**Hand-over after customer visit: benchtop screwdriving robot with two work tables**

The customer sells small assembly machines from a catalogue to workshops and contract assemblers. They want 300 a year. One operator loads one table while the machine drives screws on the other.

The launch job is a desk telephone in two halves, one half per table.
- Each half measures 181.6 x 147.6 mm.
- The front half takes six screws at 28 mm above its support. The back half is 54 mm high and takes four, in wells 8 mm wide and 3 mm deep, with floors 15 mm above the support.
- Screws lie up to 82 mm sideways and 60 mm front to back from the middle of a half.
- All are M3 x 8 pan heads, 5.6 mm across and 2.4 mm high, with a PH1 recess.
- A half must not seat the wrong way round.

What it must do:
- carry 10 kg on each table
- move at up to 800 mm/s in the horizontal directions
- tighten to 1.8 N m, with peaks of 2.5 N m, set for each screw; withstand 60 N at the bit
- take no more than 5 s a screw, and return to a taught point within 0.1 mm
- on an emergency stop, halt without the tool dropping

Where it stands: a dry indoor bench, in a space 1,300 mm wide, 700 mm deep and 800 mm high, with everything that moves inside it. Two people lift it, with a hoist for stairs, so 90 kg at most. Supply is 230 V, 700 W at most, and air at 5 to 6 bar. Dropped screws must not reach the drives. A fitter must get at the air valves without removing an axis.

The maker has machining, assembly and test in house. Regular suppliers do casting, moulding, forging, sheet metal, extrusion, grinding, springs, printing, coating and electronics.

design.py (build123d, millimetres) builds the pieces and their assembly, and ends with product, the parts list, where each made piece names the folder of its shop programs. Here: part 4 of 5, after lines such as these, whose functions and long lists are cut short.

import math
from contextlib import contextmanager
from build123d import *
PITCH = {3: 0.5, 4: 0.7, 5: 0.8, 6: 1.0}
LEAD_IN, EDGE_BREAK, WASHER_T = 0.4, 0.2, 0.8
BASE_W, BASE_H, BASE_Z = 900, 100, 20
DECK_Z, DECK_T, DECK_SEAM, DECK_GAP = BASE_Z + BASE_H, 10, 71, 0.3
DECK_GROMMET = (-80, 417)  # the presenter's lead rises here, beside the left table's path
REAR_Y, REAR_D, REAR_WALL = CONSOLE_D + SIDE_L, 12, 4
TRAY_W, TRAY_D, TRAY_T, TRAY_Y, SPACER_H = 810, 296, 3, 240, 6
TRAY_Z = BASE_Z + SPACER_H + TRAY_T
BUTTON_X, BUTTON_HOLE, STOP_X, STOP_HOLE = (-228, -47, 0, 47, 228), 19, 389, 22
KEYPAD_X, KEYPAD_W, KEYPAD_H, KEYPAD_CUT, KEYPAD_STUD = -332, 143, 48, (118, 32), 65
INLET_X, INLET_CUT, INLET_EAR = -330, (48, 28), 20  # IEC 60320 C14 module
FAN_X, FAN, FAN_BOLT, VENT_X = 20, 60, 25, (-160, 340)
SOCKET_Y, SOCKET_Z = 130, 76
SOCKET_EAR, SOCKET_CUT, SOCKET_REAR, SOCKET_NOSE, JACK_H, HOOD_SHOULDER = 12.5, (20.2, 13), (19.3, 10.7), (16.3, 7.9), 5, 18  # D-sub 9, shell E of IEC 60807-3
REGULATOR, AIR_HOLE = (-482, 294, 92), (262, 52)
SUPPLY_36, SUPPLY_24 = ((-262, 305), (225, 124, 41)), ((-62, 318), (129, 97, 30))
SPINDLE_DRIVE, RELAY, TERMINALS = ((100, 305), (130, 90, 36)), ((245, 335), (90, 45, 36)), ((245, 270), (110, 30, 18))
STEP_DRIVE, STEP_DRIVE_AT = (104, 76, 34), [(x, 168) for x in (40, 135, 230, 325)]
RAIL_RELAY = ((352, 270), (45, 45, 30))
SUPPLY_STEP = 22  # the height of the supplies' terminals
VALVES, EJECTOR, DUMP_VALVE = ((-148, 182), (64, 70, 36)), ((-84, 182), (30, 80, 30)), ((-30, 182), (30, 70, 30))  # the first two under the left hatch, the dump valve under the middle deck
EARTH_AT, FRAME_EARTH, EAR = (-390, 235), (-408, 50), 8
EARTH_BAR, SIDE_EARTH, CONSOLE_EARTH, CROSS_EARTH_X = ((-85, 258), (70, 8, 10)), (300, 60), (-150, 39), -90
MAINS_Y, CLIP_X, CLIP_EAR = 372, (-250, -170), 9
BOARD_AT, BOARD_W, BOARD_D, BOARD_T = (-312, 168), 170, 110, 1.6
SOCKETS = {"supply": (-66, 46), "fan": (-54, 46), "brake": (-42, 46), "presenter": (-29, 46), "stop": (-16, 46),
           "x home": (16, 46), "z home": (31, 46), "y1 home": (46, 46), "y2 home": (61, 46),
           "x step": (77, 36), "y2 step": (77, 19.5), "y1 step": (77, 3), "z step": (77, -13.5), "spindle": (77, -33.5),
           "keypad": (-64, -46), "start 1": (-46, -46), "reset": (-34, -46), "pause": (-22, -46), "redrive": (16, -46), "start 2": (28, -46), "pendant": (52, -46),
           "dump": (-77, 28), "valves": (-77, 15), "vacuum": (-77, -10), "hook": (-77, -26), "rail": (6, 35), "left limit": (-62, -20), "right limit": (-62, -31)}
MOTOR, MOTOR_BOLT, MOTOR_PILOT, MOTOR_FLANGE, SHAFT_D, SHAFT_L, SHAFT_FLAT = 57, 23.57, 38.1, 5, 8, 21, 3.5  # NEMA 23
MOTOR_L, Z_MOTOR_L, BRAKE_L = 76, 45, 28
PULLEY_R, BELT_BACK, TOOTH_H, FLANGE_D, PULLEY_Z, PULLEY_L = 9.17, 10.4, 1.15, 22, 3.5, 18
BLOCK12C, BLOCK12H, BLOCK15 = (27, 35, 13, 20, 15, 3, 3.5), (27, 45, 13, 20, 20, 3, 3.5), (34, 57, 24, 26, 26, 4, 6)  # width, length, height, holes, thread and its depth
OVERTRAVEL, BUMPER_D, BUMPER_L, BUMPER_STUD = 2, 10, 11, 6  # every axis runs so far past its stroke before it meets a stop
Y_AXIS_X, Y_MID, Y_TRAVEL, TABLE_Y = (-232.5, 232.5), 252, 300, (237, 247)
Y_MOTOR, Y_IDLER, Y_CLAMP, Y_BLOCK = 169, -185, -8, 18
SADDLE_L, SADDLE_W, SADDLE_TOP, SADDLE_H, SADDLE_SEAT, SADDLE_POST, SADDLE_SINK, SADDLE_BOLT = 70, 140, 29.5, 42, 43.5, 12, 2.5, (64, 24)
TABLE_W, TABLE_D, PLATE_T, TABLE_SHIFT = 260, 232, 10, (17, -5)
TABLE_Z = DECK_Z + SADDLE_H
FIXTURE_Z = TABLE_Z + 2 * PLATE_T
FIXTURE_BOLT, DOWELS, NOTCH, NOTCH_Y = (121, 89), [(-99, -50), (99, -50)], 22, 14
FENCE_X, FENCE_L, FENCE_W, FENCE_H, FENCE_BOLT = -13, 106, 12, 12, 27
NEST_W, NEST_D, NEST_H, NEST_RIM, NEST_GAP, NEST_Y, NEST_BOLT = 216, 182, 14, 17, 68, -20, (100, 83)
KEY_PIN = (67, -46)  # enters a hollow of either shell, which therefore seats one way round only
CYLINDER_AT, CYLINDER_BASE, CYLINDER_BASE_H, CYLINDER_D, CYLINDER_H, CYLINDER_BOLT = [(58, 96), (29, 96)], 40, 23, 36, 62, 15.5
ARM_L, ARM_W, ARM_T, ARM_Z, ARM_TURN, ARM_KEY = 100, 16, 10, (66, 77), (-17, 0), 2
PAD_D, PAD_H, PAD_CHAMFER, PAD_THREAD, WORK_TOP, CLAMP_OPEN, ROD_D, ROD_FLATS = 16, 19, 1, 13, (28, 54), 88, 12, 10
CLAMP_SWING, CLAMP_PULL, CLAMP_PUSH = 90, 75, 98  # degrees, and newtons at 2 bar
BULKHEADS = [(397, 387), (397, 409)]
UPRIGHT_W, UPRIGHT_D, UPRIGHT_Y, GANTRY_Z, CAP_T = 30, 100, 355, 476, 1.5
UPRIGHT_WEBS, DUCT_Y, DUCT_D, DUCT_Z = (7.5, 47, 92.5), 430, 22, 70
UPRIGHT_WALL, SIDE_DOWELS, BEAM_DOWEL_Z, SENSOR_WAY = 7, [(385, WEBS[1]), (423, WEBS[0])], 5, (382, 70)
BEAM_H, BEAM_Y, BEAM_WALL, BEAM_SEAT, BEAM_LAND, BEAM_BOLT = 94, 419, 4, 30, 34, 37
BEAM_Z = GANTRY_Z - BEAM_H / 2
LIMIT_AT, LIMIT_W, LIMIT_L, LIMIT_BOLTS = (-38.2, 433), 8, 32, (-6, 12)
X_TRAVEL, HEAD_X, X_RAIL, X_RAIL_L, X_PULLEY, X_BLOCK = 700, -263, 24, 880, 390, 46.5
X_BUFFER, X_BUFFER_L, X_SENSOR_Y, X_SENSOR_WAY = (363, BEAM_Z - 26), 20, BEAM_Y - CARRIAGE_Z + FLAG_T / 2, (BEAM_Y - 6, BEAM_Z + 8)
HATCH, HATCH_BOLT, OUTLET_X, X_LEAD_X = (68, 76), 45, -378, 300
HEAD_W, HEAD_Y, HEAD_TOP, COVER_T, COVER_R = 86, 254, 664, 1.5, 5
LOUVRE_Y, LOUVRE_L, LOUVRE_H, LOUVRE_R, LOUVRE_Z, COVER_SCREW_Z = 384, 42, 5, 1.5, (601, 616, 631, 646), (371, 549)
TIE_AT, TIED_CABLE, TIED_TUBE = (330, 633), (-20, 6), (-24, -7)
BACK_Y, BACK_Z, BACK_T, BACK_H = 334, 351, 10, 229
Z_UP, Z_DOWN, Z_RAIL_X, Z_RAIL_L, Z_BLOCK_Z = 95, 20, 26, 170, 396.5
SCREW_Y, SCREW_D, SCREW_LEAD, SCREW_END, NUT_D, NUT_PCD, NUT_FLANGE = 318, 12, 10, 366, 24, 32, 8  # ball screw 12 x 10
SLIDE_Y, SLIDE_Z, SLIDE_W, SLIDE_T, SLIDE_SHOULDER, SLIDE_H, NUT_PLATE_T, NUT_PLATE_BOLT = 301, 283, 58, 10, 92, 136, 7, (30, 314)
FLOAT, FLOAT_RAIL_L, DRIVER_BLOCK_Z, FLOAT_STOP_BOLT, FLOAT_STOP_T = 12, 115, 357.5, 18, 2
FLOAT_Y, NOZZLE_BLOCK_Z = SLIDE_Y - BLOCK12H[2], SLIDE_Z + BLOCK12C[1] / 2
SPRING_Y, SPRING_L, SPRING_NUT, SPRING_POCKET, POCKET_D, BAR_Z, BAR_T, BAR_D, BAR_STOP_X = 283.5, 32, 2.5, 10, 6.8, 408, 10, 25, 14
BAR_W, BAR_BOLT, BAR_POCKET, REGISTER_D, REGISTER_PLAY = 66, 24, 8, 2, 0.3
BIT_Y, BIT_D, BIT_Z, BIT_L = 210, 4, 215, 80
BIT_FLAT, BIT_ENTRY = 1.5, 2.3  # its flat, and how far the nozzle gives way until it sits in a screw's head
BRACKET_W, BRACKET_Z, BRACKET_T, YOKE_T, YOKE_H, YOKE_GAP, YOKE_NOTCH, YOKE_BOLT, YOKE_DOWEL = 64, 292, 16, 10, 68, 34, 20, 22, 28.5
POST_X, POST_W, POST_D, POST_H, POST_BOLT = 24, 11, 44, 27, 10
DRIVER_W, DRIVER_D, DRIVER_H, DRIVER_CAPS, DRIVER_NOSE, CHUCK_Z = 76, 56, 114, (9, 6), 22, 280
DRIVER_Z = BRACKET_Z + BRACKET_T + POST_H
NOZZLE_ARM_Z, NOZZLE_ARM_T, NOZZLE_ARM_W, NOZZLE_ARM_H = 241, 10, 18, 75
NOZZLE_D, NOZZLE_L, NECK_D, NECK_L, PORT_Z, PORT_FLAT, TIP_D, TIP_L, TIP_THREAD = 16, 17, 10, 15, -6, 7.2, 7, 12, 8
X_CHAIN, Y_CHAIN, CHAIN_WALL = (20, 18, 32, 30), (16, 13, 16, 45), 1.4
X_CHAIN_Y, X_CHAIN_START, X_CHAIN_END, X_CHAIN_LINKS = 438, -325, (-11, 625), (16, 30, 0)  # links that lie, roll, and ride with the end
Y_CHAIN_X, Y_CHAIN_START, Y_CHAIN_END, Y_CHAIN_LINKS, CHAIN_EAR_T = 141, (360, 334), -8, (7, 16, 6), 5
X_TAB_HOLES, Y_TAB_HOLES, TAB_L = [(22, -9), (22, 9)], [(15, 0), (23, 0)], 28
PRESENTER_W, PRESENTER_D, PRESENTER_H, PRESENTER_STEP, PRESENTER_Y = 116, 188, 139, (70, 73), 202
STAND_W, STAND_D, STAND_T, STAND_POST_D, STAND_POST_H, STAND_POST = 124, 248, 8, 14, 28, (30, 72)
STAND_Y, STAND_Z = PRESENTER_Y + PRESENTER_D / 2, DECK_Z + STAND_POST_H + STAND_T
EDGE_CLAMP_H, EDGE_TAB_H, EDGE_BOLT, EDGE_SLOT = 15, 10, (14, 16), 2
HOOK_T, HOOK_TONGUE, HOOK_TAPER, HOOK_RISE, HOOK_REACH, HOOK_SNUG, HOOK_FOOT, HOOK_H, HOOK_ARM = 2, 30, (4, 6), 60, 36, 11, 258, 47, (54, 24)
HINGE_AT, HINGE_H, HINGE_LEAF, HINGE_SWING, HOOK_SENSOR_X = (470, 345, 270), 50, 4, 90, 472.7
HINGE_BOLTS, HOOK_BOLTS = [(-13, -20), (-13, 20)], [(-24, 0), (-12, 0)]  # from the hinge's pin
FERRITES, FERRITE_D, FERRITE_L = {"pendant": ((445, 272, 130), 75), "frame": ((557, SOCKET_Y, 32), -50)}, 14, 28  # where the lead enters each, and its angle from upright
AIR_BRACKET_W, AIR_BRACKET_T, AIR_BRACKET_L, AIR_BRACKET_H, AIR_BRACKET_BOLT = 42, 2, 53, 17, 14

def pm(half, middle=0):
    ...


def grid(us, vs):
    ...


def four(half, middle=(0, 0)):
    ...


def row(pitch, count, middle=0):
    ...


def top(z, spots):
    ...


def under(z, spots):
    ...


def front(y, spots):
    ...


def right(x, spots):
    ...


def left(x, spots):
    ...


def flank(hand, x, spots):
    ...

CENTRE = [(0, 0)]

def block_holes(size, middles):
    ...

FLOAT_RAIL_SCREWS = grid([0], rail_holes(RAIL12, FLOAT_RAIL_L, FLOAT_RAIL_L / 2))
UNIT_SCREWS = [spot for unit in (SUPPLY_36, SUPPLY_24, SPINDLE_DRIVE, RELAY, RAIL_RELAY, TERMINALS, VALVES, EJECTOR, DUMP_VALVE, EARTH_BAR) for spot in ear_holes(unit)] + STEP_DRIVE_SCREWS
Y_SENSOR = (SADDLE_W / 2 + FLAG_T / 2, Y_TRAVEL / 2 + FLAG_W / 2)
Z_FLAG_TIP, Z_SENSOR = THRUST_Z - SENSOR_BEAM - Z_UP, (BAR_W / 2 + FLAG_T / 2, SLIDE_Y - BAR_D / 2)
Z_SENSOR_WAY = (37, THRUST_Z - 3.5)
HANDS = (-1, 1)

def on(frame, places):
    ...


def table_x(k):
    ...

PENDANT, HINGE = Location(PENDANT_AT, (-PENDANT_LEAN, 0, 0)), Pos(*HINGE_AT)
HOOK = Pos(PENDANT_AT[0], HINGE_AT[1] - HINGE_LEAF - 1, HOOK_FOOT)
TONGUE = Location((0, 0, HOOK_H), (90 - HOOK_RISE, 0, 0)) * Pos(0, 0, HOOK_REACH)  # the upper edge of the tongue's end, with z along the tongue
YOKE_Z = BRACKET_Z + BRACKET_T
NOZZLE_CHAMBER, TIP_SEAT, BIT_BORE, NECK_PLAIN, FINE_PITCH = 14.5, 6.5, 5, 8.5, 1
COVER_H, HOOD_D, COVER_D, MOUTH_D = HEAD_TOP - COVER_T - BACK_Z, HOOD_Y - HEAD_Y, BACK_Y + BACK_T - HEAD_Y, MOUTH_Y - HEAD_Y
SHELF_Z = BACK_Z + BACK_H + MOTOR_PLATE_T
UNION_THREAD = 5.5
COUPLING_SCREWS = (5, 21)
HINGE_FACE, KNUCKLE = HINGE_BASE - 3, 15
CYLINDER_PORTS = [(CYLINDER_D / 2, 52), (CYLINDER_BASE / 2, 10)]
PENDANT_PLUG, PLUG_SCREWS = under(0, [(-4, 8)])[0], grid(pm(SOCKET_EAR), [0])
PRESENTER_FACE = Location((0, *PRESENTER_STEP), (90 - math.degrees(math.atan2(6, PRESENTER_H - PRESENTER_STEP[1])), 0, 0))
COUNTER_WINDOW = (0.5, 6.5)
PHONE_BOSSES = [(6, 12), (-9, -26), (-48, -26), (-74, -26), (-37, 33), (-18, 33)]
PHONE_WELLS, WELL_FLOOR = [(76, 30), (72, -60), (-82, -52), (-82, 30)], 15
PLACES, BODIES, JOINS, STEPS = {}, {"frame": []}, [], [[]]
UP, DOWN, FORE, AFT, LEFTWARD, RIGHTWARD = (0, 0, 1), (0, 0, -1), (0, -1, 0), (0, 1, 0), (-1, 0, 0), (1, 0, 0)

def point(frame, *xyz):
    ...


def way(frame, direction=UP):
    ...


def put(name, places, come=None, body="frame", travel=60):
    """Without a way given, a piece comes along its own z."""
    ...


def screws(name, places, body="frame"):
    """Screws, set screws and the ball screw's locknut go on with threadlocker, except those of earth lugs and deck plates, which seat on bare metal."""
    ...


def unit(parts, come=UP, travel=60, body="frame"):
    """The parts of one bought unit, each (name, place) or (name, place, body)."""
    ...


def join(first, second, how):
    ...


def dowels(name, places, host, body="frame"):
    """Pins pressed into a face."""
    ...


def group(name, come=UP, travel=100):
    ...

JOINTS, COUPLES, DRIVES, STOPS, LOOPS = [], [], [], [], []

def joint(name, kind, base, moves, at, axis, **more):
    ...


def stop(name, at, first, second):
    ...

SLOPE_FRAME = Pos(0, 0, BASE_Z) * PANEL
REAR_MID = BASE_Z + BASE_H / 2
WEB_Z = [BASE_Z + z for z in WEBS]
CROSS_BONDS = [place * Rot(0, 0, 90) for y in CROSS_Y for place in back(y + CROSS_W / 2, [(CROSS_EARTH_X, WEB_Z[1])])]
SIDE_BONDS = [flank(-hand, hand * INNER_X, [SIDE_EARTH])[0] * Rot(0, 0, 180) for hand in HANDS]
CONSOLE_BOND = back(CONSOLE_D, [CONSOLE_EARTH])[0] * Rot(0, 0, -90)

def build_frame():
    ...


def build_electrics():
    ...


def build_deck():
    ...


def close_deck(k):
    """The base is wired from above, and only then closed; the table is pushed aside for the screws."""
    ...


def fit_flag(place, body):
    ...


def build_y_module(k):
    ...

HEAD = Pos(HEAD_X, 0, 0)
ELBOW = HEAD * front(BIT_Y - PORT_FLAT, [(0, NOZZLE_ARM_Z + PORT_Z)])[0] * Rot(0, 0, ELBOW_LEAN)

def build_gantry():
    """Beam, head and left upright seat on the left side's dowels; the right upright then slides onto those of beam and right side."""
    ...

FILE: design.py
def build_driver():
    slide, axis = HEAD * Pos(0, SLIDE_Y, SLIDE_Z), HEAD * Pos(0, BIT_Y, 0)
    level = lambda z: axis * Pos(0, 0, z)
    put("Float rail", on(slide, front(0, [(0, FLOAT_RAIL_L / 2)])), body="slide")
    screws("Cap screw M3x10", on(slide, front(-3.5, FLOAT_RAIL_SCREWS)), "slide")
    put("Long block", on(HEAD, front(SLIDE_Y, [(0, DRIVER_BLOCK_Z)])), DOWN, "driver", 105)
    runner = put("Short block", on(HEAD, front(SLIDE_Y, [(0, NOZZLE_BLOCK_Z)])), DOWN, "nozzle", 45)
    stop("nozzle float", 0, runner, put("Float stop", slide * Pos(0, 0, -FLOAT_STOP_T), DOWN, "slide", 20))
    screws("Button screw M3x8", on(slide, under(-FLOAT_STOP_T, grid(pm(FLOAT_STOP_BOLT), [SLIDE_T / 2]))), "slide")
    arm = put("Nozzle arm", level(NOZZLE_ARM_Z), FORE, "nozzle")
    screws("Cap screw M3x12", on(HEAD, front(FLOAT_Y - 9, block_holes(BLOCK12C, [(0, NOZZLE_BLOCK_Z)]))), "nozzle")
    pocket = HEAD * Pos(0, SPRING_Y, NOZZLE_ARM_Z + NOZZLE_ARM_H - SPRING_POCKET)
    join(put("Guide pin", pocket * Pos(0, 0, -10), UP, "nozzle", 25), arm, "press")
    put("Nozzle spring", pocket, UP, "nozzle", 25)
    yoke = put("Driver yoke", HEAD * Pos(0, FLOAT_Y, YOKE_Z), UP, "driver", 40)
    screws("Cap screw M3x10", on(HEAD, front(FLOAT_Y - YOKE_T + 3, block_holes(BLOCK12H, [(0, DRIVER_BLOCK_Z)]))), "driver")
    stop("nozzle float", FLOAT, arm, yoke)
    hanger = HEAD * Pos(0, SPRING_Y, YOKE_Z + YOKE_H)
    put("Thin nut M5", hanger, FORE, "driver")  # locks the screw by which the driver hangs
    put("Driver spring", hanger * Pos(0, 0, SPRING_NUT), FORE, "driver")
    bar = put("Spring bar", HEAD * Pos(0, SLIDE_Y, BAR_Z), [(0, 0, 20), (0, -60, 0)], "slide")
    screws("Cap screw M4x35", on(HEAD, front(SLIDE_Y - BAR_D, grid(pm(BAR_BOLT), [BAR_Z + BAR_T / 2]))), "slide")
    fit_flag(HEAD * Pos(BAR_W / 2, Z_SENSOR[1], Z_FLAG_TIP) * Plane.YZ.location * Rot(0, 0, 180), "slide")
    stop("driver float", 0, screws("Cap screw M5x50", on(HEAD, top(BAR_Z + BAR_T, [(0, SPRING_Y)])), "driver"), bar)
    put("Nut M4", on(HEAD, top(BAR_Z + BAR_T, [(BAR_STOP_X, SPRING_Y)])), body="slide", travel=20)
    stop("driver float", FLOAT, yoke, screws("Pan screw M4x35", on(HEAD, top(YOKE_Z + YOKE_H + FLOAT + 35, [(BAR_STOP_X, SPRING_Y)])), "slide"))
    with group("driver", FORE, 120):
        put("Driver bracket", level(BRACKET_Z), body="driver")
        put("Driver post", on(axis, top(YOKE_Z, grid(pm(POST_X), [0]))), body="driver")
        lid = DRIVER_Z + DRIVER_H
        driver = unit([("Driver body", level(DRIVER_Z)), ("Spindle", level(CHUCK_Z) * Rot(0, 0, 90), "spindle"), ("Driver base", level(DRIVER_Z)), ("Driver nose", level(DRIVER_Z)),
                       ("Driver top", level(lid)), ("Driver socket", level(lid)), ("Driver plug", level(lid + 7))], UP, 80, "driver")
        screws("Cap screw M4x45", on(axis, under(BRACKET_Z + 4.5, four((POST_X, POST_BOLT)))), "driver")
    screws("Cap screw M5x25", on(HEAD, under(BRACKET_Z, grid(pm(YOKE_BOLT), [FLOAT_Y - YOKE_T / 2]))), "driver")
    put("Nozzle body", level(NOZZLE_ARM_Z), DOWN, "nozzle")
    put("Seal ring", level(NOZZLE_ARM_Z + NECK_L), body="nozzle", travel=12)
    put("Nozzle nut", level(NOZZLE_ARM_Z + NOZZLE_ARM_T) * Rot(0, 0, 30), body="nozzle", travel=12)
    put("Bit", level(BIT_Z) * Rot(0, 0, 90), DOWN, "spindle", 90)
    screws("Set screw M3x4", on(axis, left(-5.5, [(0, CHUCK_Z + 6)])), "spindle")
    put("Nozzle tip", level(NOZZLE_ARM_Z - NOZZLE_L), DOWN, "nozzle")
    put("Vacuum elbow", ELBOW, body="nozzle")
    with group("head cover", UP, 330):
        cover = put("Head cover", HEAD * Pos(0, HEAD_Y, BACK_Z), body="head")
        cheek = put("Head cheek", HEAD * Pos(HEAD_W / 2 - COVER_T, HEAD_Y, BACK_Z) * Plane.YZ.location, RIGHTWARD, "head")
        join(cover, cheek, "weld")
        join(cover + cheek, put("Head lid", HEAD * Pos(0, HEAD_Y, BACK_Z + COVER_H), body="head"), "weld")  # TIG, ground flush
    join(put("Cable tie", HEAD * Pos(-HEAD_W / 2, *TIE_AT), LEFTWARD, "head"), cover, "glue")
    for hand in HANDS:
        screws("Button screw M3x8", on(HEAD, flank(hand, hand * HEAD_W / 2, grid([BACK_Y + BACK_T / 2], COVER_SCREW_Z))), "head")
    joint("driver float", "slide", "slide", "driver", point(HEAD, 0, FLOAT_Y, DRIVER_BLOCK_Z), UP, range=[0, FLOAT])
    joint("nozzle float", "slide", "slide", "nozzle", point(HEAD, 0, FLOAT_Y, NOZZLE_BLOCK_Z), UP, range=[0, FLOAT])
    joint("spindle", "hinge", "driver", "spindle", point(axis, 0, 0, DRIVER_Z), DOWN)
    DRIVES.append({"joint": "spindle", "by": driver[:2], "rated": 1.8, "peak": 2.5, "speed": 12000})  # 2000 rpm to run a screw in; rated torque up to 1000 rpm, which is 190 W


def build_table(k):
    side, body, clamp = ("Left", "Right")[k], f"table {k + 1}", f"clamp {k + 1}"
    table, fixture = Pos(table_x(k), TABLE_Y[k], TABLE_Z), Pos(table_x(k), TABLE_Y[k], FIXTURE_Z)
    plate = put(f"{side} table", table, body=body)
    screws("Cap screw M5x16", on(table, top(PLATE_T - 5.5, four(SADDLE_BOLT, (-TABLE_SHIFT[k], 0)))), body)
    dowels("Dowel", on(table, top(PLATE_T, DOWELS)), plate, body)
    fence = table * Pos(FENCE_X, (TABLE_D + FENCE_W) / 2, PLATE_T)
    put("Fence", fence, body=body)
    screws("Cap screw M4x16", on(fence, top(FENCE_H - 4, grid(pm(FENCE_BOLT), [0]))), body)
    seat = put(f"{side} fixture", table * Pos(0, 0, PLATE_T), body=body)
    screws("Cap screw M5x12", on(fixture, top(-6, four(FIXTURE_BOLT))), body)
    nest = fixture * Pos(0, NEST_Y, 0)
    dowels("Dowel", on(nest, top(0, [KEY_PIN])), seat, body)
    put("Nest half", nest * Rot(0, 0, 180), body=body)
    put("Relieved nest half", nest, body=body)
    screws("Cap screw M3x16", on(nest, top(NEST_H - 4, four(NEST_BOLT))), body)
    work = put(("Phone front", "Phone back")[k], nest, body=body)
    join(work, seat, "rests")
    if k == 0:
        join(put("Phone board", nest * Pos(0, 0, WORK_TOP[0]), body=body), work, "rests")
    foot = fixture * Pos(*CYLINDER_AT[k], 0)
    arm = foot * Location((0, 0, ARM_Z[k]), (0, 0, ARM_TURN[k]))
    with group(clamp):
        cylinder = unit([("Swing cylinder", foot, body), ("Piston rod", foot * Pos(0, 0, ARM_Z[k] + ARM_KEY), clamp)])
        for x, z in CYLINDER_PORTS:
            port = on(foot, right(x, [(0, z)]))
            unit([("Flow control", port), ("Flow needle", port)], RIGHTWARD, body=body)
    screws("Cap screw M3x30", on(foot, top(CYLINDER_BASE_H, four((CYLINDER_BOLT, CYLINDER_BOLT)))), body)
    with group(f"{clamp} arm", UP, 40):
        put(("Left clamp arm", "Clamp arm")[k], arm, body=clamp)
        pad = arm * Pos(0, -ARM_L, WORK_TOP[k] - ARM_Z[k])
        put("Clamp stud", pad * Pos(0, 0, PAD_H - PAD_THREAD + 50), body=clamp)  # set once for its workpiece, with threadlocker
        put("Thin nut M6", pad * Pos(0, 0, PAD_H), DOWN, clamp)
        put("Clamp pad", pad, DOWN, clamp)
    screws("Cap screw M6x16", [arm * Pos(0, 0, ARM_T)], clamp)
    lead = (CLAMP_OPEN - ARM_Z[k]) * 360 / CLAMP_SWING
    joint(clamp, "screw", body, clamp, point(arm, 0, 0, 0), UP, pitch=-lead, range=[-CLAMP_SWING, 0], after={"z": Z_UP})
    rated, peak = (round(0.8 * force * lead / math.tau / 1000, 2) for force in (CLAMP_PULL, CLAMP_PUSH))
    DRIVES.append({"joint": clamp, "by": cylinder, "rated": rated, "peak": peak, "speed": 360})


def build_presenter():
    posts = four(STAND_POST, (0, STAND_Y))
    put("Stand post", top(DECK_Z, posts))
    plate = put("Stand plate", Pos(0, STAND_Y, STAND_Z))
    screws("Sunk screw M5x45", top(STAND_Z, posts))
    at = Pos(0, PRESENTER_Y, STAND_Z)
    counter = at * PRESENTER_FACE * Pos(25.5, 38, 0)
    presenter = unit([("Presenter", at), ("Presenter side", on(at, top(0, grid(pm(PRESENTER_W / 2 - 0.75), [0])))), ("Pickup station", at),
          ("Screw sensor", on(at, top(PRESENTER_STEP[1] + 1, grid(pm(25), [8])))), ("Counter panel", counter), ("Counter display", counter * Pos(*COUNTER_WINDOW)),
          ("Presenter switch", at * Pos(36, 164, PRESENTER_H))])
    join(presenter[:1], plate, "rests")  # between the edge clamps, from which it lifts out to be emptied
    for end in HANDS:
        clamp = Location((0, STAND_Y + end * PRESENTER_D / 2, STAND_Z), (0, 0, 90 + 90 * end))
        put("Edge clamp", clamp, (0, end, 0))
        slots = grid(pm(EDGE_BOLT[0]), [-EDGE_BOLT[1]])
        put("Washer M4", on(clamp, top(EDGE_TAB_H, slots)))
        screws("Cap screw M4x16", on(clamp, top(EDGE_TAB_H + WASHER_T, slots)))


class Chain:
    """A cable chain in its frame's xz plane: it leaves the last lying link's pin along x, and turns up and back to its moving end."""

    def __init__(self, axis, body, size, links, holes, frame, end, sense):
        self.axis, self.body, self.size, self.links, self.holes, self.frame, self.end, self.sense = axis, body, size, links, holes, frame, end, sense
        self.anchor = frame * Pos(-links[0] * size[0], 0, 0)
        self.names = [f"{axis} link {k + 1}" for k in range(links[1])]

    def headings(self, start, spread):
        sag = 3.5 if self.size is X_CHAIN else 0  # the long upper run hangs a little
        return [(180 - sag) * min(max((k + 1 - start) / spread, 0), 1) for k in range(self.links[1])]

    def pins(self, headings):
        spots = [0j]
        for heading in headings:
            spots.append(spots[-1] + self.size[0] * complex(math.cos(math.radians(heading)), math.sin(math.radians(heading))))
        return spots

    def lie(self, travel=0):
        """Each link's heading when the axis has moved so far."""
        goal = complex(self.end[0] + self.sense * travel, self.end[1])
        spread = math.pi / 2 * goal.imag / self.size[0]
        start = (self.links[1] - spread + goal.real / self.size[0] + 1) / 2
        for _ in range(60):
            miss = (goal - self.pins(self.headings(start, spread))[-1]) / self.size[0]
            start, spread = start + miss.real / 2 - miss.imag * math.pi / 4, spread + miss.imag * math.pi / 2
        return self.headings(start, spread)

    def turns(self, travel=0):
        headings = self.lie(travel)
        return [b - a for a, b in zip([0] + headings, headings)]

    def places(self):
        headings = self.lie() + [180]
        return [self.frame * Location((pin.real, 0, pin.imag), (0, -heading, 0)) for pin, heading in zip(self.pins(headings), headings)]

    def pose(self, travel):
        return {name: round(now - drawn, 3) for name, now, drawn in list(zip(self.names, self.turns(travel), self.turns()))[:-1]}


CHAINS = {"x": Chain("x", "head", X_CHAIN, X_CHAIN_LINKS, X_TAB_HOLES, Pos(X_CHAIN_START + X_CHAIN_LINKS[0] * X_CHAIN[0], X_CHAIN_Y, GANTRY_Z + X_CHAIN[1] / 2),
                     (HEAD_X + X_CHAIN_END[0] - X_CHAIN_START - X_CHAIN_LINKS[0] * X_CHAIN[0], X_CHAIN_END[1] - GANTRY_Z - X_CHAIN[1] / 2), 1)}
for k, hand in enumerate(HANDS):
    last_pin = Y_CHAIN_START[k] - Y_CHAIN_LINKS[0] * Y_CHAIN[0]
    CHAINS[f"y{k + 1}"] = Chain(f"y{k + 1}", f"table {k + 1}", Y_CHAIN, Y_CHAIN_LINKS, Y_TAB_HOLES, Location((table_x(k) + hand * Y_CHAIN_X, last_pin, DECK_Z + Y_CHAIN[1] / 2), (0, 0, -90)),
                                (last_pin - TABLE_Y[k] - Y_CHAIN_END, TABLE_Z + CHAIN_EAR_T - DECK_Z), -1)


def build_chain(chain):
    letter, (pitch, height, _, most), riding = chain.axis[0].upper(), chain.size, chain.links[2]
    places, axis = chain.places(), way(chain.frame, FORE)
    put(f"{letter} chain anchor", chain.anchor, travel=20)
    screws("Button screw M3x6", on(chain.anchor, top(1.5 - height / 2, [(-along, across) for along, across in chain.holes])))
    put(f"{letter} chain link", chain.frame * Pos(-pitch, 0, 0), "opened")
    for before, name, place, turn in zip(["frame"] + chain.names, chain.names, places, chain.turns()):
        put(f"{letter} chain link", place, "opened", name)
        # Every link can bend back by 3 degrees; the first lies on the deck or beam, and has none here
        joint(name, "hinge", before, name, point(place, 0, 0, 0), axis, range=[-turn - (0 if before == "frame" else 3), most - turn], limp=True)
    put(f"{letter} chain end", places[-1], "opened", chain.body)
    screws("Button screw M3x6", on(places[-1], under(height / 2 - 1.5, [(riding * pitch + along, across) for along, across in chain.holes])), chain.body)
    LOOPS.append({"between": [chain.names[-1], chain.body], "at": point(places[-1], 0, 0, 0), "axis": axis})

def build_fittings():
    at = Pos(*REGULATOR) * Pos(0, 0, -AIR_BRACKET_T)
    put("Air bracket", Pos(-BASE_W / 2, REGULATOR[1], REGULATOR[2] - AIR_BRACKET_T), LEFTWARD)
    screws("Button screw M4x8", left(-BASE_W / 2 - AIR_BRACKET_T, grid(pm(AIR_BRACKET_BOLT, REGULATOR[1]), [WEB_Z[1] + 2])))
    unit([("Regulator", at), ("Filter bowl", at * Pos(0, 0, -38)), ("Gauge", on(at, left(-20, [(0, -18)])))], DOWN)
    put("Regulator nut", Pos(*REGULATOR))
    put("Hook sensor", front(UPRIGHT_Y, [(HOOK_SENSOR_X, HINGE_AT[2])]))
    hinge = unit([("Hinge base", HINGE), ("Hinge leaf", HINGE, "hook")], FORE)
    screws("Button screw M4x10", on(HINGE, front(HINGE_FACE, HINGE_BOLTS)))
    put("Pendant hook", HOOK, FORE, "hook")
    screws("Button screw M4x8", on(HINGE, front(-HINGE_LEAF - 1 - HOOK_T, HOOK_BOLTS)), "hook")
    # For a run the pendant swings out beside the upright, clear of the head; until the sensor sees the hinge there, X keeps left of 290
    joint("hook", "hinge", "frame", "hook", HINGE_AT, UP, range=[0, HINGE_SWING], holds_by=hinge)
    for angle in (0, HINGE_SWING):
        stop("hook", angle, hinge[1:], hinge)
    off = way(HOOK * TONGUE)
    with group("pendant", off, 25):
        unit([("Pendant", PENDANT), ("Pendant keys", on(PENDANT, front(2, CENTRE))), ("Pendant screen", on(PENDANT, front(1.2, [(0, 178)]))), ("Pendant plug", PENDANT * PENDANT_PLUG)], body="pendant")
        put("Thumbscrew", on(PENDANT * PENDANT_PLUG, top(0, PLUG_SCREWS)), body="pendant")
    joint("pendant", "slide", "hook", "pendant", point(HOOK * TONGUE, 0, 0, 0), off, range=[0, 120], comes_out=True)
    plug = right(BASE_W / 2 + 1 + JACK_H, [(SOCKET_Y, SOCKET_Z)])[0] * Rot(0, 0, 90)
    put("Side plug", plug)
    put("Thumbscrew", on(plug, top(0, PLUG_SCREWS)))
    for body, (spot, angle) in FERRITES.items():
        put("Ferrite", Location(spot, (0, angle, 0)), RIGHTWARD, body, travel=30)


build_frame()
build_electrics()
build_deck()
for k in (0, 1):
    build_y_module(k)
    build_table(k)
build_presenter()
build_gantry()
build_chain(CHAINS["x"])
for k in (0, 1):
    close_deck(k)
    build_chain(CHAINS[f"y{k + 1}"])
build_fittings()


# ================================================================ cables and tubes
CABLES = []
POWER, SIGNAL, TUBE = "black rubber", "grey plastic", "clear"
LOOM_Z = 82  # the level between the units and the cross members


def via(body, spot, heading):
    return [[body, [round(v, 2) for v in Vector(spot)], [round(v, 4) + 0 for v in Vector(heading).normalized()]]]


def bent(d, *corners, body="frame"):
    """Straight runs with each corner rounded to over three diameters."""
    corners = [Vector(corner) for corner in corners]
    points = via(body, corners[0], corners[1] - corners[0])
    for before, corner, after in zip(corners, corners[1:], corners[2:]):
        come, go = (corner - before).normalized(), (after - corner).normalized()
        reach = max(3.3 * d * math.tan(math.radians(come.get_angle(go)) / 2), 1)
        points += via(body, corner - come * reach, come) + via(body, corner + go * reach, go)
    return points + via(body, corners[-1], corners[-1] - corners[-2])


def cable(d, finish, points):
    CABLES.append({"d": d, "finish": finish, "through": points})


def loom(d, start, *rest):
    """Up from a terminal on the tray; places of two numbers lie at the loom's level."""
    return bent(d, start, (*start[:2], LOOM_Z), *[spot if len(spot) > 2 else (*spot, LOOM_Z) for spot in rest])


def jumper(d, finish, start, end, *between):
    cable(d, finish, loom(d, start, *between, end[:2], end))


def terminal(unit, side, x=0):
    (ux, uy), (_, depth, height) = unit
    return ux + x, uy + side * (depth / 2 - 6), TRAY_Z + (SUPPLY_STEP if unit in (SUPPLY_36, SUPPLY_24) else height - 6)


def drive_terminal(axis, side, y=0):
    x, middle = STEP_DRIVE_AT[("z", "y1", "y2", "x").index(axis)]
    return x + side * (STEP_DRIVE[1] / 2 - 6), middle + y, TRAY_Z + STEP_DRIVE[2] - 6


def socket(name):
    return BOARD_AT[0] + SOCKETS[name][0], BOARD_AT[1] + SOCKETS[name][1], TRAY_Z + SPACER_H + BOARD_T


def port(unit, x, y):
    return unit[0][0] + x, unit[0][1] + y, TRAY_Z + unit[1][2]


def in_chain(chain, across, above=0):
    pitch, places = chain.size[0], chain.places()
    lane = lambda body, place, along: via(body, point(place, along, across, above), way(place, RIGHTWARD))
    points = lane("frame", chain.anchor, -pitch / 2) + lane("frame", chain.frame, -pitch / 2)
    for name, place in zip(chain.names, places):
        points += lane(name, place, pitch / 2)
    return points + lane(chain.body, places[-1], pitch / 2) + lane(chain.body, places[-1], chain.links[2] * pitch + TAB_L)


DUCT_X = BASE_W / 2 + 18.5


def duct(lane, drop=0):
    """Round the Y1 motor and the inlet, and up the left upright."""
    y = DUCT_Y + lane
    return [(-120, 372 - lane), (-392 + lane, 372 - lane), (-392 + lane, y, DUCT_Z - drop), (-DUCT_X + drop, y, DUCT_Z - drop), (-DUCT_X + drop, y, BEAM_Z - 15 + drop / 2)]


def to_head(d, start, lane, across, drop=0):
    y, roof = DUCT_Y + 0.5 + lane, GANTRY_Z - 10
    run = loom(d, start, *duct(lane, drop), (-416, y, roof), (OUTLET_X - 9, y, roof), (OUTLET_X + 13, y, GANTRY_Z + 11), (OUTLET_X + 25, y + 1, GANTRY_Z + 11))
    return run + in_chain(CHAINS["x"], across, drop / 3)


def on_head(x, y, z, heading, body="head"):
    return via(body, (HEAD_X + x, y, z), heading)


def head_loop(x, y):
    """The slack that hangs beside the head, and its way up into the hood."""
    return on_head(-58, y - 4, 598, DOWN) + on_head(-51, y - 16, 545, (0.3, -0.3, -1)) + on_head(-25, y - 26, 520, RIGHTWARD) + on_head(x, y - 30, 552, UP)


def wire_supplies():
    inlet = lambda x: [(INLET_X + x, REAR_Y + REAR_WALL - 42, REAR_MID + 8), (INLET_X + x, 385, LOOM_Z)]
    # Both mains leads are sheathed three-core cords; the long one is clipped to the tray
    (x, y, z), clipped = terminal(SUPPLY_36, 1, -14.25), TRAY_Z + 4.2
    cable(6, POWER, bent(6, inlet(0)[0], (INLET_X, 389, REAR_MID + 8), (x, 389, z), (x, y, z)))
    x, y, z = terminal(SUPPLY_24, 1, 4.75)
    cable(6, POWER, bent(6, (*inlet(14)[0][:2], REAR_MID - 10), (INLET_X + 14, 392, REAR_MID - 18), (-300, MAINS_Y, clipped), (-140, MAINS_Y, clipped), (-110, 392, z), (x, 392, z), (x, y, z)))
    (x, y), (*_, height) = EARTH_BAR
    for spot, lug in zip(row(9, 7, x), (Pos(*EARTH_AT, TRAY_Z), SIDE_BONDS[0], *CROSS_BONDS, CONSOLE_BOND, SIDE_BONDS[1])):
        cable(3, "green plastic", loom(3, (spot, y, TRAY_Z + height), point(lug, 0, 30, 3)[:2], point(lug, 0, 30, 3), point(lug, 0, 16, 3)))
    cable(3, "green plastic", bent(3, *inlet(-14), (EARTH_AT[0], 350, LOOM_Z), (EARTH_AT[0], 280, TRAY_Z + 3), (EARTH_AT[0], EARTH_AT[1] + 16, TRAY_Z + 3)))
    x, z = FRAME_EARTH
    cable(3, "green plastic", bent(3, (*inlet(-14)[0][:2], z + 12), (INLET_X - 14, 390, z + 12), (x + 36, 390, z), (x + 36, REAR_Y - 3, z), (x + 16, REAR_Y - 3, z)))
    plug = (INLET_X - 43, REAR_Y + REAR_WALL + 21, REAR_MID)
    cable(7, POWER, via("frame", plug, LEFTWARD) + via("frame", (-500, 474, 82), LEFTWARD) + via("frame", (-554, 470, 41), (-0.5, -0.1, -1))
          + via("frame", (-568, 423, 3.5), FORE) + via("frame", (-556, 373, 3.5), (0.4, -1, 0)))
    jumper(6, POWER, terminal(SUPPLY_36, -1, 4.75), terminal(RELAY, 1, -18), (-150, 330))
    jumper(6, POWER, terminal(RELAY, -1, -27), terminal(TERMINALS, 1, 18))
    for k, axis in enumerate(("z", "y1", "y2", "x")):
        jumper(5, POWER, terminal(TERMINALS, -1, 18 * k - 27), drive_terminal(axis, 1, 22.5))
        jumper(4, SIGNAL, socket(f"{axis} step"), drive_terminal(axis, -1, 15 * k - 12.5))
    jumper(6, POWER, terminal(TERMINALS, -1, -45), terminal(SPINDLE_DRIVE, -1, 22.5))
    jumper(4, SIGNAL, socket("spindle"), terminal(SPINDLE_DRIVE, -1, -22.5))
    jumper(4, POWER, terminal(SUPPLY_24, -1, -14.25), socket("supply"))
    jumper(4, POWER, terminal(SUPPLY_24, -1, 14.25), terminal(RELAY, 1, 0))
    jumper(4, SIGNAL, socket("stop"), terminal(RELAY, 1, 18))
    jumper(4, POWER, terminal(TERMINALS, -1, -18), terminal(RAIL_RELAY, -1, 4.5))
    jumper(4, SIGNAL, socket("rail"), terminal(RAIL_RELAY, 1, 4.5))


def wire_controls():
    def to_panel(x, depth):
        return [(x, 104), (x, 78, 70), tuple(point(SLOPE_FRAME, x, 0, -45)), tuple(point(SLOPE_FRAME, x, 0, -depth))]

    for name, x in zip(("start 1", "reset", "pause", "redrive", "start 2"), BUTTON_X):
        cable(3, SIGNAL, loom(3, socket(name), *to_panel(x, 30)))
    cable(3, "yellow plastic", loom(3, terminal(RELAY, -1, 9), *to_panel(BUTTON_X[1] + 4, 30)))
    cable(4, SIGNAL, loom(4, socket("keypad"), *to_panel(KEYPAD_X, 14)))
    cable(4, "yellow plastic", loom(4, terminal(RELAY, -1, 27), (STOP_X, 240), *to_panel(STOP_X, 33)))
    cable(4, SIGNAL, loom(4, socket("pendant"), (380, SOCKET_Y, SOCKET_Z), (BASE_W / 2 - 8, SOCKET_Y, SOCKET_Z)))
    cable(3, POWER, loom(3, socket("fan"), (FAN_X, 385), (FAN_X, 410, REAR_MID), (FAN_X, REAR_Y - 20, REAR_MID)))
    jumper(4, SIGNAL, socket("valves"), port(VALVES, 20, 12))
    jumper(4, POWER, socket("dump"), port(DUMP_VALVE, 0, -20))
    jumper(3, SIGNAL, socket("vacuum"), port(EJECTOR, -5, 0))
    jumper(3, POWER, socket("vacuum"), port(EJECTOR, 5, 6))
    rear = PRESENTER_Y + PRESENTER_D
    cable(5, POWER, loom(5, socket("presenter"), (-150, 350), DECK_GROMMET, (*DECK_GROMMET, DECK_Z + 8)) + via("frame", (-73, DECK_GROMMET[1], 162), (0.3, 0, 1))
          + via("frame", (-55, 413, 179), (1, -0.35, 0)) + via("frame", (-36, rear, 176), FORE))
    y, z = SENSOR_WAY
    cable(2, SIGNAL, loom(2, socket("hook"), (380, y, z), (DUCT_X, y, z), (DUCT_X, y, HINGE_AT[2]), (HOOK_SENSOR_X - 1, UPRIGHT_Y + 15, HINGE_AT[2])))
    first, second = (via(body, place.position, way(place)) + via(body, point(place, 0, 0, FERRITE_L), way(place)) for body, place in zip(FERRITES, PLACES["Ferrite"]))
    # The pendant's lead lies in a loop on the bench, which is its slack for the hook's swing
    cable(5, POWER, via("pendant", point(PENDANT, -4, 10, -36), way(PENDANT, DOWN)) + first + via("frame", (574, 296, 36), (0.7, -0.1, -1.5))
          + via("frame", (592, 246, 3), (0.1, -1, 0)) + via("frame", (592, 160, 5), (-0.15, -1, 0.1)) + second + via("frame", (BASE_W / 2 + 47, SOCKET_Y, SOCKET_Z), (-1, 0, 0.2)))


def wire_table(k):
    axis, hand, body = f"y{k + 1}", HANDS[k], f"table {k + 1}"
    x, y, z = Y_AXIS_X[k], Y_MID + Y_MOTOR - MOTOR / 2 - 3, DECK_Z - MOTOR_L + 8
    cable(5, POWER, loom(5, drive_terminal(axis, 1, -17.5), (x, 335), (x, 360), (x, y - 10, z), (x, y, z)))
    x, y = x + hand * Y_SENSOR[0], Y_MID + Y_SENSOR[1]
    cable(3, SIGNAL, loom(3, socket(f"{axis} home"), (x + hand * 22, 375), (x + hand * 22, y, 98), (x + hand * 22, y, DECK_Z + 8), (x + hand * 6.7, y, DECK_Z + 8)))
    for n, ((x, y), (out, z)) in enumerate(zip(BULKHEADS, CYLINDER_PORTS)):
        lane, chain_x = (2.2, -2.2)[n] * hand, table_x(k) + hand * Y_CHAIN_X
        cable(4, TUBE, loom(4, port(VALVES, 20 * k - 20, 16 * n - 20), (hand * (x - 30), 300 + 20 * n), (hand * x, y), (hand * x, y, DECK_Z - DECK_T - 9)))
        end = (table_x(k) + CYLINDER_AT[k][0] + out + 6, TABLE_Y[k] + CYLINDER_AT[k][1] + 16, FIXTURE_Z + z)
        rear, level = TABLE_Y[k] + TABLE_D / 2 + 22 + 5 * n, TABLE_Z + CHAIN_EAR_T + Y_CHAIN[1] / 2
        cable(4, TUBE, via("frame", (hand * x, y, DECK_Z + 15), UP) + via("frame", (chain_x + hand * 10, y - 6, DECK_Z + 34), (-hand, -1, 0)) + in_chain(CHAINS[axis], lane)
              + bent(4, (chain_x + lane, rear - 20, level), (chain_x + lane, rear, level), (end[0], rear, end[2]), end, body=body)[1:])


def wire_gantry():
    y, roof = BEAM_Y + MOTOR_L - 8, GANTRY_Z - 11
    cable(5, POWER, loom(5, drive_terminal("x", 1, -17.5), (385, DUCT_Y, DUCT_Z), (DUCT_X, DUCT_Y, DUCT_Z), (DUCT_X, DUCT_Y, BEAM_Z - 19), (426, DUCT_Y, roof), (348, DUCT_Y, roof),
                         (X_LEAD_X, DUCT_Y, BEAM_Z), (X_LEAD_X, y, BEAM_Z), (X_PULLEY - MOTOR / 2 - 3, y, BEAM_Z)))
    hole = X_SENSOR_WAY
    for hand, name, base in ((-1, "left limit", duct(-6, 4.5)[:-1]), (1, "right limit", [(380, DUCT_Y - 6, DUCT_Z), (DUCT_X, DUCT_Y - 6, DUCT_Z)])):
        x, y, z = hand * (BASE_W / 2 - 5), BEAM_Y - BEAM_SEAT - 4, BEAM_Z - LIMIT_AT[0] - LIMIT_W / 2
        cable(2, SIGNAL, loom(2, socket(name), *base, (*base[-1][:2], 120), (hand * DUCT_X, hole[0], 380), (hand * DUCT_X, *hole), (x, *hole), (x, y, hole[1]), (x, y, z)))
    cable(3, SIGNAL, loom(3, socket("x home"), *duct(-4, 7)[:-1], (-DUCT_X + 7, DUCT_Y - 4, 120), (-DUCT_X, hole[0], 380), (-DUCT_X, *hole), (-432, *hole), (-432, 388, BEAM_Z + 4),
                          (-445, 380, BEAM_Z), (-445, X_SENSOR_Y + 6.7, BEAM_Z)))
    cable(5, POWER, to_head(5, drive_terminal("z", 1, -17.5), -6.1, -10) + head_loop(0, 428)
          + on_head(0, 396, 600, (0, -0.3, 1)) + on_head(0, SCREW_Y + MOTOR / 2 + 3, SHELF_Z + Z_MOTOR_L - 8, FORE))
    cable(3, POWER, to_head(3, socket("brake"), 0, -5.8, 7) + head_loop(8, 433) + on_head(6, 398, 618, (0, -0.3, 1)) + on_head(0, SCREW_Y + 25, SHELF_Z + Z_MOTOR_L + BRAKE_L / 2, FORE))
    cable(3, POWER, to_head(3, socket("z home"), 4, -2.7, 7) + head_loop(0, 437)[:3] + on_head(Z_SENSOR_WAY[0], 356, Z_SENSOR_WAY[1], FORE)
          + on_head(Z_SENSOR_WAY[0] + 1.5, Z_SENSOR[1] + 3.5, Z_SENSOR_WAY[1], FORE))
    tied = lambda spot: on_head(spot[0] - HEAD_W / 2 - 2, 412, TIE_AT[1] + spot[1] / 2 - 6, FORE) + on_head(spot[0] - HEAD_W / 2, TIE_AT[0] - 4, TIE_AT[1] + spot[1], FORE)
    cable(7, POWER, to_head(7, terminal(SPINDLE_DRIVE, 1, 2.5), 0, 2.5) + tied(TIED_CABLE) + on_head(-58, 228, 629, (0.3, -1, -0.45)) + on_head(-20, 196, 584, (0.55, 0, -0.85), "driver")
          + on_head(0, BIT_Y, DRIVER_Z + DRIVER_H + 77, DOWN, "driver"))
    cable(6, TUBE, to_head(6, port(EJECTOR, 0, 30), 6.6, 9.3) + tied(TIED_TUBE) + on_head(-61, 229, 570, (0.05, -0.75, -0.7)) + on_head(-38, 163, 409, (0.2, 0, -1), "nozzle")
          + on_head(-20, 178, 305, (0.25, 0.2, -1), "nozzle") + via("nozzle", point(ELBOW, 0, 18, 13), way(ELBOW, FORE)))


def pipe_air():
    outlet, dump, (x, y, z) = (REGULATOR[0] + 18, AIR_HOLE[0], REGULATOR[2] - 33.6), port(DUMP_VALVE, 0, 5), (VALVES[0][0] + 20, VALVES[0][1] + VALVES[1][1] / 2 + 10, TRAY_Z + 9)
    cable(6, TUBE, bent(6, outlet, (-455, *AIR_HOLE), (-404, *AIR_HOLE), (-404, 225, LOOM_Z), (*dump[:2], LOOM_Z), dump))
    cable(6, TUBE, loom(6, port(DUMP_VALVE, 0, 25), (-70, y + 21), (x, y + 21, z), (x, y, z)))
    jumper(4, TUBE, port(VALVES, 20, -20), port(EJECTOR, 0, -30))


wire_supplies()
wire_controls()
wire_table(0)
wire_table(1)
wire_gantry()
pipe_air()


# ================================================================ the working cycle
SHOW, NOW = [], {axis: 0 for axis in CHAINS}


def move(seconds, goals):
    stages = max([math.ceil(abs(goals[axis] - NOW[axis]) / (2 * chain.size[0])) for axis, chain in CHAINS.items() if axis in goals] + [1])
    start = dict(NOW)
    for stage in range(1, stages + 1):
        pose = {name: round(start.get(name, 0) + (goal - start.get(name, 0)) * stage / stages, 3) for name, goal in goals.items()}
        NOW.update(pose)
        for axis in sorted(CHAINS.keys() & goals.keys()):
            pose.update(CHAINS[axis].pose(pose[axis]))
        SHOW.append({"move": pose, "seconds": round(seconds / stages, 3), "steady": stages > 1})


def swing(k, opened):
    return {f"clamp {k + 1}": -CLAMP_SWING * opened}


def dip(touch, turns, press=0):
    """Down until the nozzle touches; pressed further, it floats, the bit enters the screw's head, and the driver floats too."""
    move(0.45, {"z": touch})
    move(0.1 * turns, {"z": touch - press, "spindle": NOW.get("spindle", 0) + 360 * turns, "nozzle float": press, "driver float": max(press - BIT_ENTRY, 0)})
    move(0.5, {"z": Z_UP, "nozzle float": 0, "driver float": 0})


TIP_Z = NOZZLE_ARM_Z - NOZZLE_L - TIP_L
PICK_Z = STAND_Z + PRESENTER_STEP[1] + 3 - TIP_Z
move(0.5, {"z": Z_UP, "hook": HINGE_SWING})
move(0.7, {"x": -HEAD_X, "y2": -140})  # the right table comes out to be loaded
move(0.3, swing(1, True))
dip(PICK_Z, 1)
move(0.6, {"x": table_x(0) + PHONE_BOSSES[0][0] - HEAD_X, "y1": BIT_Y - TABLE_Y[0] - NEST_Y - PHONE_BOSSES[0][1]})
dip(FIXTURE_Z + WORK_TOP[0] - TIP_Z, 5, press=5)
move(0.3, swing(1, False))
move(0.7, {"x": -HEAD_X, "y2": BIT_Y - TABLE_Y[1] - NEST_Y - PHONE_WELLS[0][1]})
dip(PICK_Z, 1)
move(0.6, {"x": table_x(1) + PHONE_WELLS[0][0] - HEAD_X, "y1": -130})  # the left table comes out to be unloaded
move(0.3, swing(0, True))
dip(FIXTURE_Z + WELL_FLOOR - TIP_Z, 5, press=5)


# ================================================================ bill of materials
BRIGHT, BLACK = "aluminium", "black plastic"


def made(material, finish, *names):
    return {name: {"folder": name.lower().replace(" ", "_"), "material": material, "finish": finish} for name in names}


def thread(d, start, end, male=False, pitch=None):
    return {"male": male, "d": d, "pitch": pitch or PITCH[d], "from": list(start), "to": list(end)}


def axial(d, z0, z1, spots=CENTRE, **more):
    return [thread(d, (x, y, z0), (x, y, z1), **more) for x, y in spots]


def bought(title, *parts):
    """The parts of one article, each (name, material, finish, grams) and its threads, if any."""
    return {name: {"bought": title, "material": material, "finish": finish, "grams": grams, **({"threads": rest[0]} if rest else {})} for name, material, finish, grams, *rest in parts}


def block_threads(size):
    return axial(size[5], size[2], size[2] - size[6], block_holes(size, CENTRE))


STANDARDS = {"Cap": "ISO4762", "Button": "ISO7380", "Sunk": "ISO10642", "Pan": "ISO7045", "Set": "ISO4026"}
PIECES = {
    **made("aluminium 6063-T6", "anodised aluminium", "Left side", "Right side", "Console", "Rear rail", "Corner angle", "Y bed", "Y cover", "Saddle", "Left upright", "Right upright", "Beam", "Beam cover"),
    **made("aluminium 6061-T6", "anodised aluminium", "Cross member", "Left deck", "Right deck", "Middle deck", "Left panel", "Right panel", "Left hatch", "Right hatch",
           "Y belt clamp", "X belt clamp", "Tension block", "Y tension block", "Clamp arm", "Left clamp arm", "Carriage", "Back plate", "Z foot",
           "Thrust block", "Motor plate", "Nut plate", "Z slide", "Spring bar", "Driver yoke", "Driver bracket", "Driver post", "Nozzle arm", "Stand plate", "Stand post", "Edge clamp"),
    **made("aluminium 6061-T6", "#25252a anodised", "Left table", "Right table", "Left fixture", "Right fixture", "Fence"),
    **made("stainless steel 304", "stainless steel", "Console cheek", "Y end plate", "Upright cap", "Beam hatch", "Belt keeper", "Home flag", "Thrust cap", "Float stop", "Air bracket", "Chain shelf", "Pendant hook"),
    **made("stainless steel 303", "stainless steel", "Nozzle body", "Nozzle tip"),
    **made("galvanised steel DX51D", "zinc steel", "Floor", "Tray"),
    **made("steel DC01", "#e4e5ee paint", "Head cover", "Head cheek", "Head lid"),
    **made("acetal (POM)", "#e9e0cb plastic", "Nest half", "Relieved nest half", "Clamp pad", "Seal ring"),
    **made("spring steel", "steel", "Driver spring", "Nozzle spring"),
    **made("FR4", "green", "Motion board"),
    **{name: {"bought": f"{STANDARDS[name.split()[0]]} {name.split()[-1]}", "finish": "stainless steel"} for name in PLACES if " screw M" in name},
    **{name: {"bought": title} for name, title in (("Nut M3", "ISO4032 M3"), ("Nut M4", "ISO4032 M4"), ("Nut M5", "ISO4032 M5"), ("Thin nut M5", "ISO4035 M5"), ("Thin nut M6", "ISO4035 M6"),
                                                   ("Washer M4", "ISO7089 M4"), ("Dowel", "ISO2338 6x16"), ("Small dowel", "ISO2338 4x16"), ("Guide pin", "ISO2338 4x28"), ("Clamp stud", "ROD M6x50"),
                                                   ("Locknut", "ISO4035 M8x1"), ("Idler outer ring", "BEARING 695"), ("Idler inner ring", "BEARING 695"))},
    **bought("angular-contact bearing 708A, 8 x 22 x 7", ("Thrust outer ring", "steel", "steel", 8), ("Thrust inner ring", "steel", "steel", 4)),
    **bought("linear guide MGN12", ("Y rail", "steel", "steel", 254), ("Z rail", "steel", "steel", 110), ("Float rail", "steel", "steel", 75),
             ("Short block", "steel", "steel", 34, block_threads(BLOCK12C)), ("Long block", "steel", "steel", 54, block_threads(BLOCK12H))),
    **bought("linear guide EGH15CA on rail EGR15U", ("X rail", "steel", "steel", 1100), ("X block", "steel", "steel", 150, block_threads(BLOCK15))),
    **bought("stepper motor NEMA 23, 57 x 76, 2.2 N m, 36 V 4 A", ("Stepper stator", "steel", "black paint", 780), ("Stepper rotor", "steel", "steel", 320)),
    **bought("stepper motor NEMA 23, 57 x 45, 0.7 N m, 36 V 3 A, with power-off brake 24 V 4 W", ("Z stator", "steel", "black paint", 380), ("Z rotor", "steel", "steel", 160), ("Z brake", "steel", "zinc steel", 260)),
    **bought("rolled ball screw 12 x 10 with flange nut, 200 long", ("Ball screw", "steel", "steel", 155, axial(8, 14, 20, male=True, pitch=1)), ("Ball nut", "steel", "steel", 130)),
    **bought("flexible shaft coupling 20 x 28, bores 6 and 8, relieved between the hubs", ("Coupling", "aluminium", BRIGHT, 18, [thread(4, (0, -10, z), (0, -3, z)) for z in COUPLING_SCREWS])),
    **bought("timing pulley HTD 3M, 20 teeth, bore 8", ("Pulley", "aluminium", BRIGHT, 10, [thread(4, (0, 8, PULLEY_L / 2), (0, 4, PULLEY_L / 2))])),
    **bought("idler pulley HTD 3M, 20 teeth, bore 13", ("Idler", "aluminium", BRIGHT, 6)),
    **bought("timing belt HTD 768-3M-15, steel cords", ("Y belt", "TPU", "black rubber", 34)),
    **bought("timing belt HTD 1620-3M-15, steel cords", ("X belt", "TPU", "black rubber", 72)),
    **bought("spacer 5 x 8 x 5", ("Idler spacer", "steel", "steel", 1)),
    **bought("spacer 3.2 x 6 x 6", ("Board spacer", "brass", "brass", 1)),
    **bought("spacer 3.2 x 10 x 6", ("Tray spacer", "steel", "zinc steel", 3)),
    **bought("rubber foot 26 x 18 with M6 stud", ("Foot", "rubber", "black rubber", 18, axial(6, 0, -10, male=True))),
    **bought("polyurethane buffer 14 x 20, 95 Shore A, with M4 stud", ("X buffer", "TPU", "black rubber", 4, axial(4, 0, -8, male=True))),
    **bought("polyurethane buffer 10 x 11, 95 Shore A, with M4 stud", ("Bumper", "TPU", "black rubber", 1.6, axial(4, 0, -BUMPER_STUD, male=True))),
    **bought("rubber grommet 10 x 5", ("Grommet", "rubber", "black rubber", 1)),
    **bought("rubber grommet 10 x 5 for 10 mm panels", ("Deck grommet", "rubber", "black rubber", 1)),
    **bought("nylon cable bush 22 x 20 x 7", ("Duct bush", "PA6", BLACK, 0.5)),
    **bought("nylon cable bush 22 x 20 x 26", ("Long duct bush", "PA6", BLACK, 2)),
    **bought("nylon P-clip for 6 mm cable", ("Cable clip", "PA6", BLACK, 0.5)),
    **bought("union nut M10x1 for 6 mm tube", ("Nozzle nut", "brass", "chrome", 7, axial(NECK_D, 0, UNION_THREAD, pitch=FINE_PITCH))),
    **bought("torque hinge 50 mm, 1.5 N m, with stops at 0 and 90 degrees", ("Hinge base", "steel", "black paint", 50),
             ("Hinge leaf", "steel", "black paint", 45, [thread(4, (x, -HINGE_LEAF - 1, z), (x, -1, z)) for x, z in HOOK_BOLTS])),
    **bought("inductive sensor M5x0.5, 24 V 10 mA, NPN", ("Hook sensor", "stainless steel", "stainless steel", 2, axial(5, 0, -15, male=True, pitch=0.5))),
    **bought("flat inductive sensor 8 x 32 x 5, range 2.5 mm, 24 V 10 mA, NPN", ("Limit sensor", "PBT", BLACK, 2)),
    **bought("oblong rubber grommet 38 x 20", ("Outlet grommet", "rubber", "black rubber", 1)),
    **bought("slotted optical sensor 24 V 15 mA, NPN", ("Home sensor", "PBT", BLACK, 4)),
    **bought("cable drag chain 15 x 25, link of pitch 20", ("X chain link", "PA6", BLACK, 3)),
    **bought("cable drag chain 15 x 25, fixed end", ("X chain anchor", "PA6", BLACK, 55)),
    **bought("cable drag chain 15 x 25, moving end", ("X chain end", "PA6", BLACK, 3)),
    **bought("cable drag chain 10 x 10, link of pitch 16", ("Y chain link", "PA6", BLACK, 1.4)),
    **bought("cable drag chain 10 x 10, fixed end", ("Y chain anchor", "PA6", BLACK, 13)),
    **bought("cable drag chain 10 x 10, moving end", ("Y chain end", "PA6", BLACK, 11)),
    **bought("self-adhesive mount with cable tie", ("Cable tie", "PA6", "#dcdce0 plastic", 3)),
    **bought("clip-on ferrite for 5 mm cable", ("Ferrite", "ferrite", BLACK, 14)),
    **bought("servo screwdriver motor 36 V 200 W, 0.3 to 1.8 N m, 2000 rpm, with gearbox and encoder", ("Driver body", "aluminium", "#4c8a3c paint", 680), ("Spindle", "steel", "steel", 220, [thread(3, (0, 5.5, 6), (0, 2, 6))]),
             ("Driver base", "aluminium", "black paint", 90, axial(4, 0, 8, four((POST_X, POST_BOLT)))), ("Driver nose", "steel", "steel", 80), ("Driver top", "aluminium", "black paint", 60),
             ("Driver socket", "brass", "chrome", 15), ("Driver plug", "PVC", BLACK, 25)),
    **bought("screwdriver bit PH1, 4 x 80, hardened S2 steel", ("Bit", "steel", "steel", 7)),
    **bought("push-in elbow M5 for 6 mm tube", ("Vacuum elbow", "PBT", "#d5d5d8 plastic", 6, axial(5, 0, -3.5, male=True))),
    **bought("pneumatic swing clamp cylinder, bore 25, 90 degrees", ("Swing cylinder", "aluminium", "black paint", 190, [thread(5, (x, 0, z), (x - 4.5, 0, z)) for x, z in CYLINDER_PORTS]),
             ("Piston rod", "steel", "chrome", 70, axial(6, 0, -11))),
    **bought("flow control elbow M5 for 4 mm tube", ("Flow control", "PBT", BLACK, 5, axial(5, 0, -4, male=True) + axial(5, 11, 6)),
             ("Flow needle", "brass", "chrome", 3, axial(5, 11, 7, male=True))),
    **bought("push-in bulkhead union M12x1 for 4 mm tube", ("Bulkhead union", "brass", "chrome", 16, axial(12, 0, -DECK_T - 9, male=True, pitch=1))),
    **bought("panel nut M12x1", ("Bulkhead nut", "brass", "chrome", 1.8, axial(12, 0, 4, pitch=1))),

    **bought("air filter regulator AFR2000, G1/4, with gauge", ("Regulator", "aluminium", "black paint", 190, axial(30, 0, 11, male=True, pitch=1.5)), ("Filter bowl", "PC", "clear", 20), ("Gauge", "steel", "black paint", 50)),
    **bought("panel nut M30x1.5", ("Regulator nut", "PA6", "#c8322d plastic", 5, axial(30, 0, 8, pitch=1.5))),
    **bought("manifold with three 5/2 solenoid valves 24 V 2.5 W, the clamps' two on regulator plates set to 2 bar", ("Valve bank", "aluminium", BRIGHT, 480)),
    **bought("3/2 soft-start and dump valve 24 V 2.5 W, exhausting when off", ("Dump valve", "aluminium", BRIGHT, 140)),
    **bought("vacuum ejector with filter and vacuum switch 24 V", ("Ejector", "PBT", "grey plastic", 110)),
    **bought("enclosed power supply 230 V to 36 V, 600 W, with terminal cover", ("Motor supply", "aluminium", BRIGHT, 950)),
    **bought("enclosed power supply 230 V to 24 V, 100 W, with terminal cover", ("Logic supply", "aluminium", BRIGHT, 340)),
    **bought("microstepping driver DM556, 20 to 50 V, 4 A rms, with alarm output", ("Stepper drive", "aluminium", "black paint", 260)),
    **bought("servo driver for the screwdriver, 36 V 10 A", ("Spindle drive", "aluminium", "dark grey paint", 450)),
    **bought("safety relay 24 V, two channels, monitored reset, one instant contact and two of 20 A delayed by 0.5 s", ("Safety relay", "PA6", "yellow plastic", 220)),
    **bought("undervoltage relay 36 V, set to 28 V, contact 2 A", ("Rail relay", "PA6", "grey plastic", 50)),
    **bought("covered terminal block, 20 A, with five fused branches", ("Terminal block", "PA6", "grey plastic", 90)),
    **bought("mains inlet IEC C14 230 V 6 A with switch, fuse and filter, and its cord with moulded C13 plug and strain relief", ("Mains inlet", "PA6", BLACK, 90), ("Mains plug", "PVC", BLACK, 30)),
    **bought("toothed lock washer DIN 6798 A4.3", ("Toothed washer", "steel", "zinc steel", 0.15)),
    **bought("earth ring terminal M4", ("Earth lug", "copper", "brass", 1)),
    **bought("earth bar, seven ways", ("Earth bar", "brass", "brass", 45)),
    **bought("fan 60 x 20, 24 V 2 W", ("Fan", "PBT", BLACK, 50, axial(4, 0, 20, four((FAN_BOLT, FAN_BOLT))))),
    **bought("metal push button 19 mm, 24 V", ("Push button", "stainless steel", "chrome", 22, axial(BUTTON_HOLE, 0, -18, male=True, pitch=1))),
    **bought("panel nut M19x1", ("Button nut", "brass", "chrome", 4, axial(BUTTON_HOLE, 0, 3, pitch=1))),
    **bought("emergency stop button 22 mm, two NC contacts, 24 V", ("Stop switch", "PA6", "#e0a018 plastic", 30, axial(STOP_HOLE, 0, -16, male=True, pitch=1)), ("Stop knob", "PA6", "#d8383a plastic", 12)),
    **bought("panel nut M22x1", ("Stop nut", "PA6", BLACK, 2, axial(STOP_HOLE, 0, 5, pitch=1))),
    **bought("operator keypad with display, RS232, 24 V", ("Keypad", "ABS", "chrome", 70, axial(3, 0, -10, grid(pm(KEYPAD_STUD), [0]), male=True)), ("Keypad face", "PC", "#1d2030 plastic", 5),
             ("Keypad keys", "PC", "#3f8fe0 plastic", 4), ("Keypad display", "glass", "#6f8790 plastic", 0.4)),
    **bought("teach pendant, 5 inch screen, RS232, 24 V", ("Pendant", "ABS", "#23242b plastic", 420), ("Pendant keys", "PC", "#3f9fe0 plastic", 10), ("Pendant screen", "glass", "#4a4c60 plastic", 6), ("Pendant plug", "PVC", BLACK, 25)),
    **bought("D-sub 9 panel socket", ("Pendant socket", "steel", "zinc steel", 8)),
    **bought("D-sub 9 cable plug", ("Side plug", "PVC", BLACK, 25)),
    **bought("D-sub jack post M3", ("Jack post", "brass", "chrome", 1, axial(3, 0, -6, male=True) + axial(3, JACK_H, 0.6))),
    **bought("D-sub thumbscrew M3", ("Thumbscrew", "steel", "chrome", 4, axial(3, 0, -4, male=True))),
    **bought("rotary-disc screw presenter for M1 to M5, 24 V 18 W", ("Presenter", "aluminium", BRIGHT, 2000), ("Presenter side", "steel", "black paint", 220), ("Pickup station", "steel", "#77767a paint", 50),
             ("Screw sensor", "PBT", "#2f6fc0 plastic", 2), ("Counter panel", "PC", "#2f66c8 plastic", 2), ("Counter display", "PC", "#3a3d44 plastic", 0.2), ("Presenter switch", "PA6", BLACK, 3)),
    **bought("workpiece: telephone front shell", ("Phone front", "ABS", BLACK, 110)),
    **bought("workpiece: telephone keyboard plate", ("Phone board", "FR4", "#2f8060 plastic", 25)),
    **bought("workpiece: telephone back shell", ("Phone back", "ABS", "#26272d plastic", 160)),
}
for name in ("Phone front", "Phone board", "Phone back"):
    PIECES[name]["prop"] = True
PIECES["Nozzle body"]["threads"] = (axial(NECK_D, NECK_PLAIN, NECK_L, male=True, pitch=FINE_PITCH) + axial(TIP_THREAD, -NOZZLE_L, TIP_SEAT - NOZZLE_L, pitch=FINE_PITCH)
                                    + [thread(5, (0, -PORT_FLAT, PORT_Z), (0, -3.5, PORT_Z))])
PIECES["Pendant"]["threads"] = [thread(3, point(PENDANT_PLUG, *spot, 0), point(PENDANT_PLUG, *spot, -5)) for spot in PLUG_SCREWS]
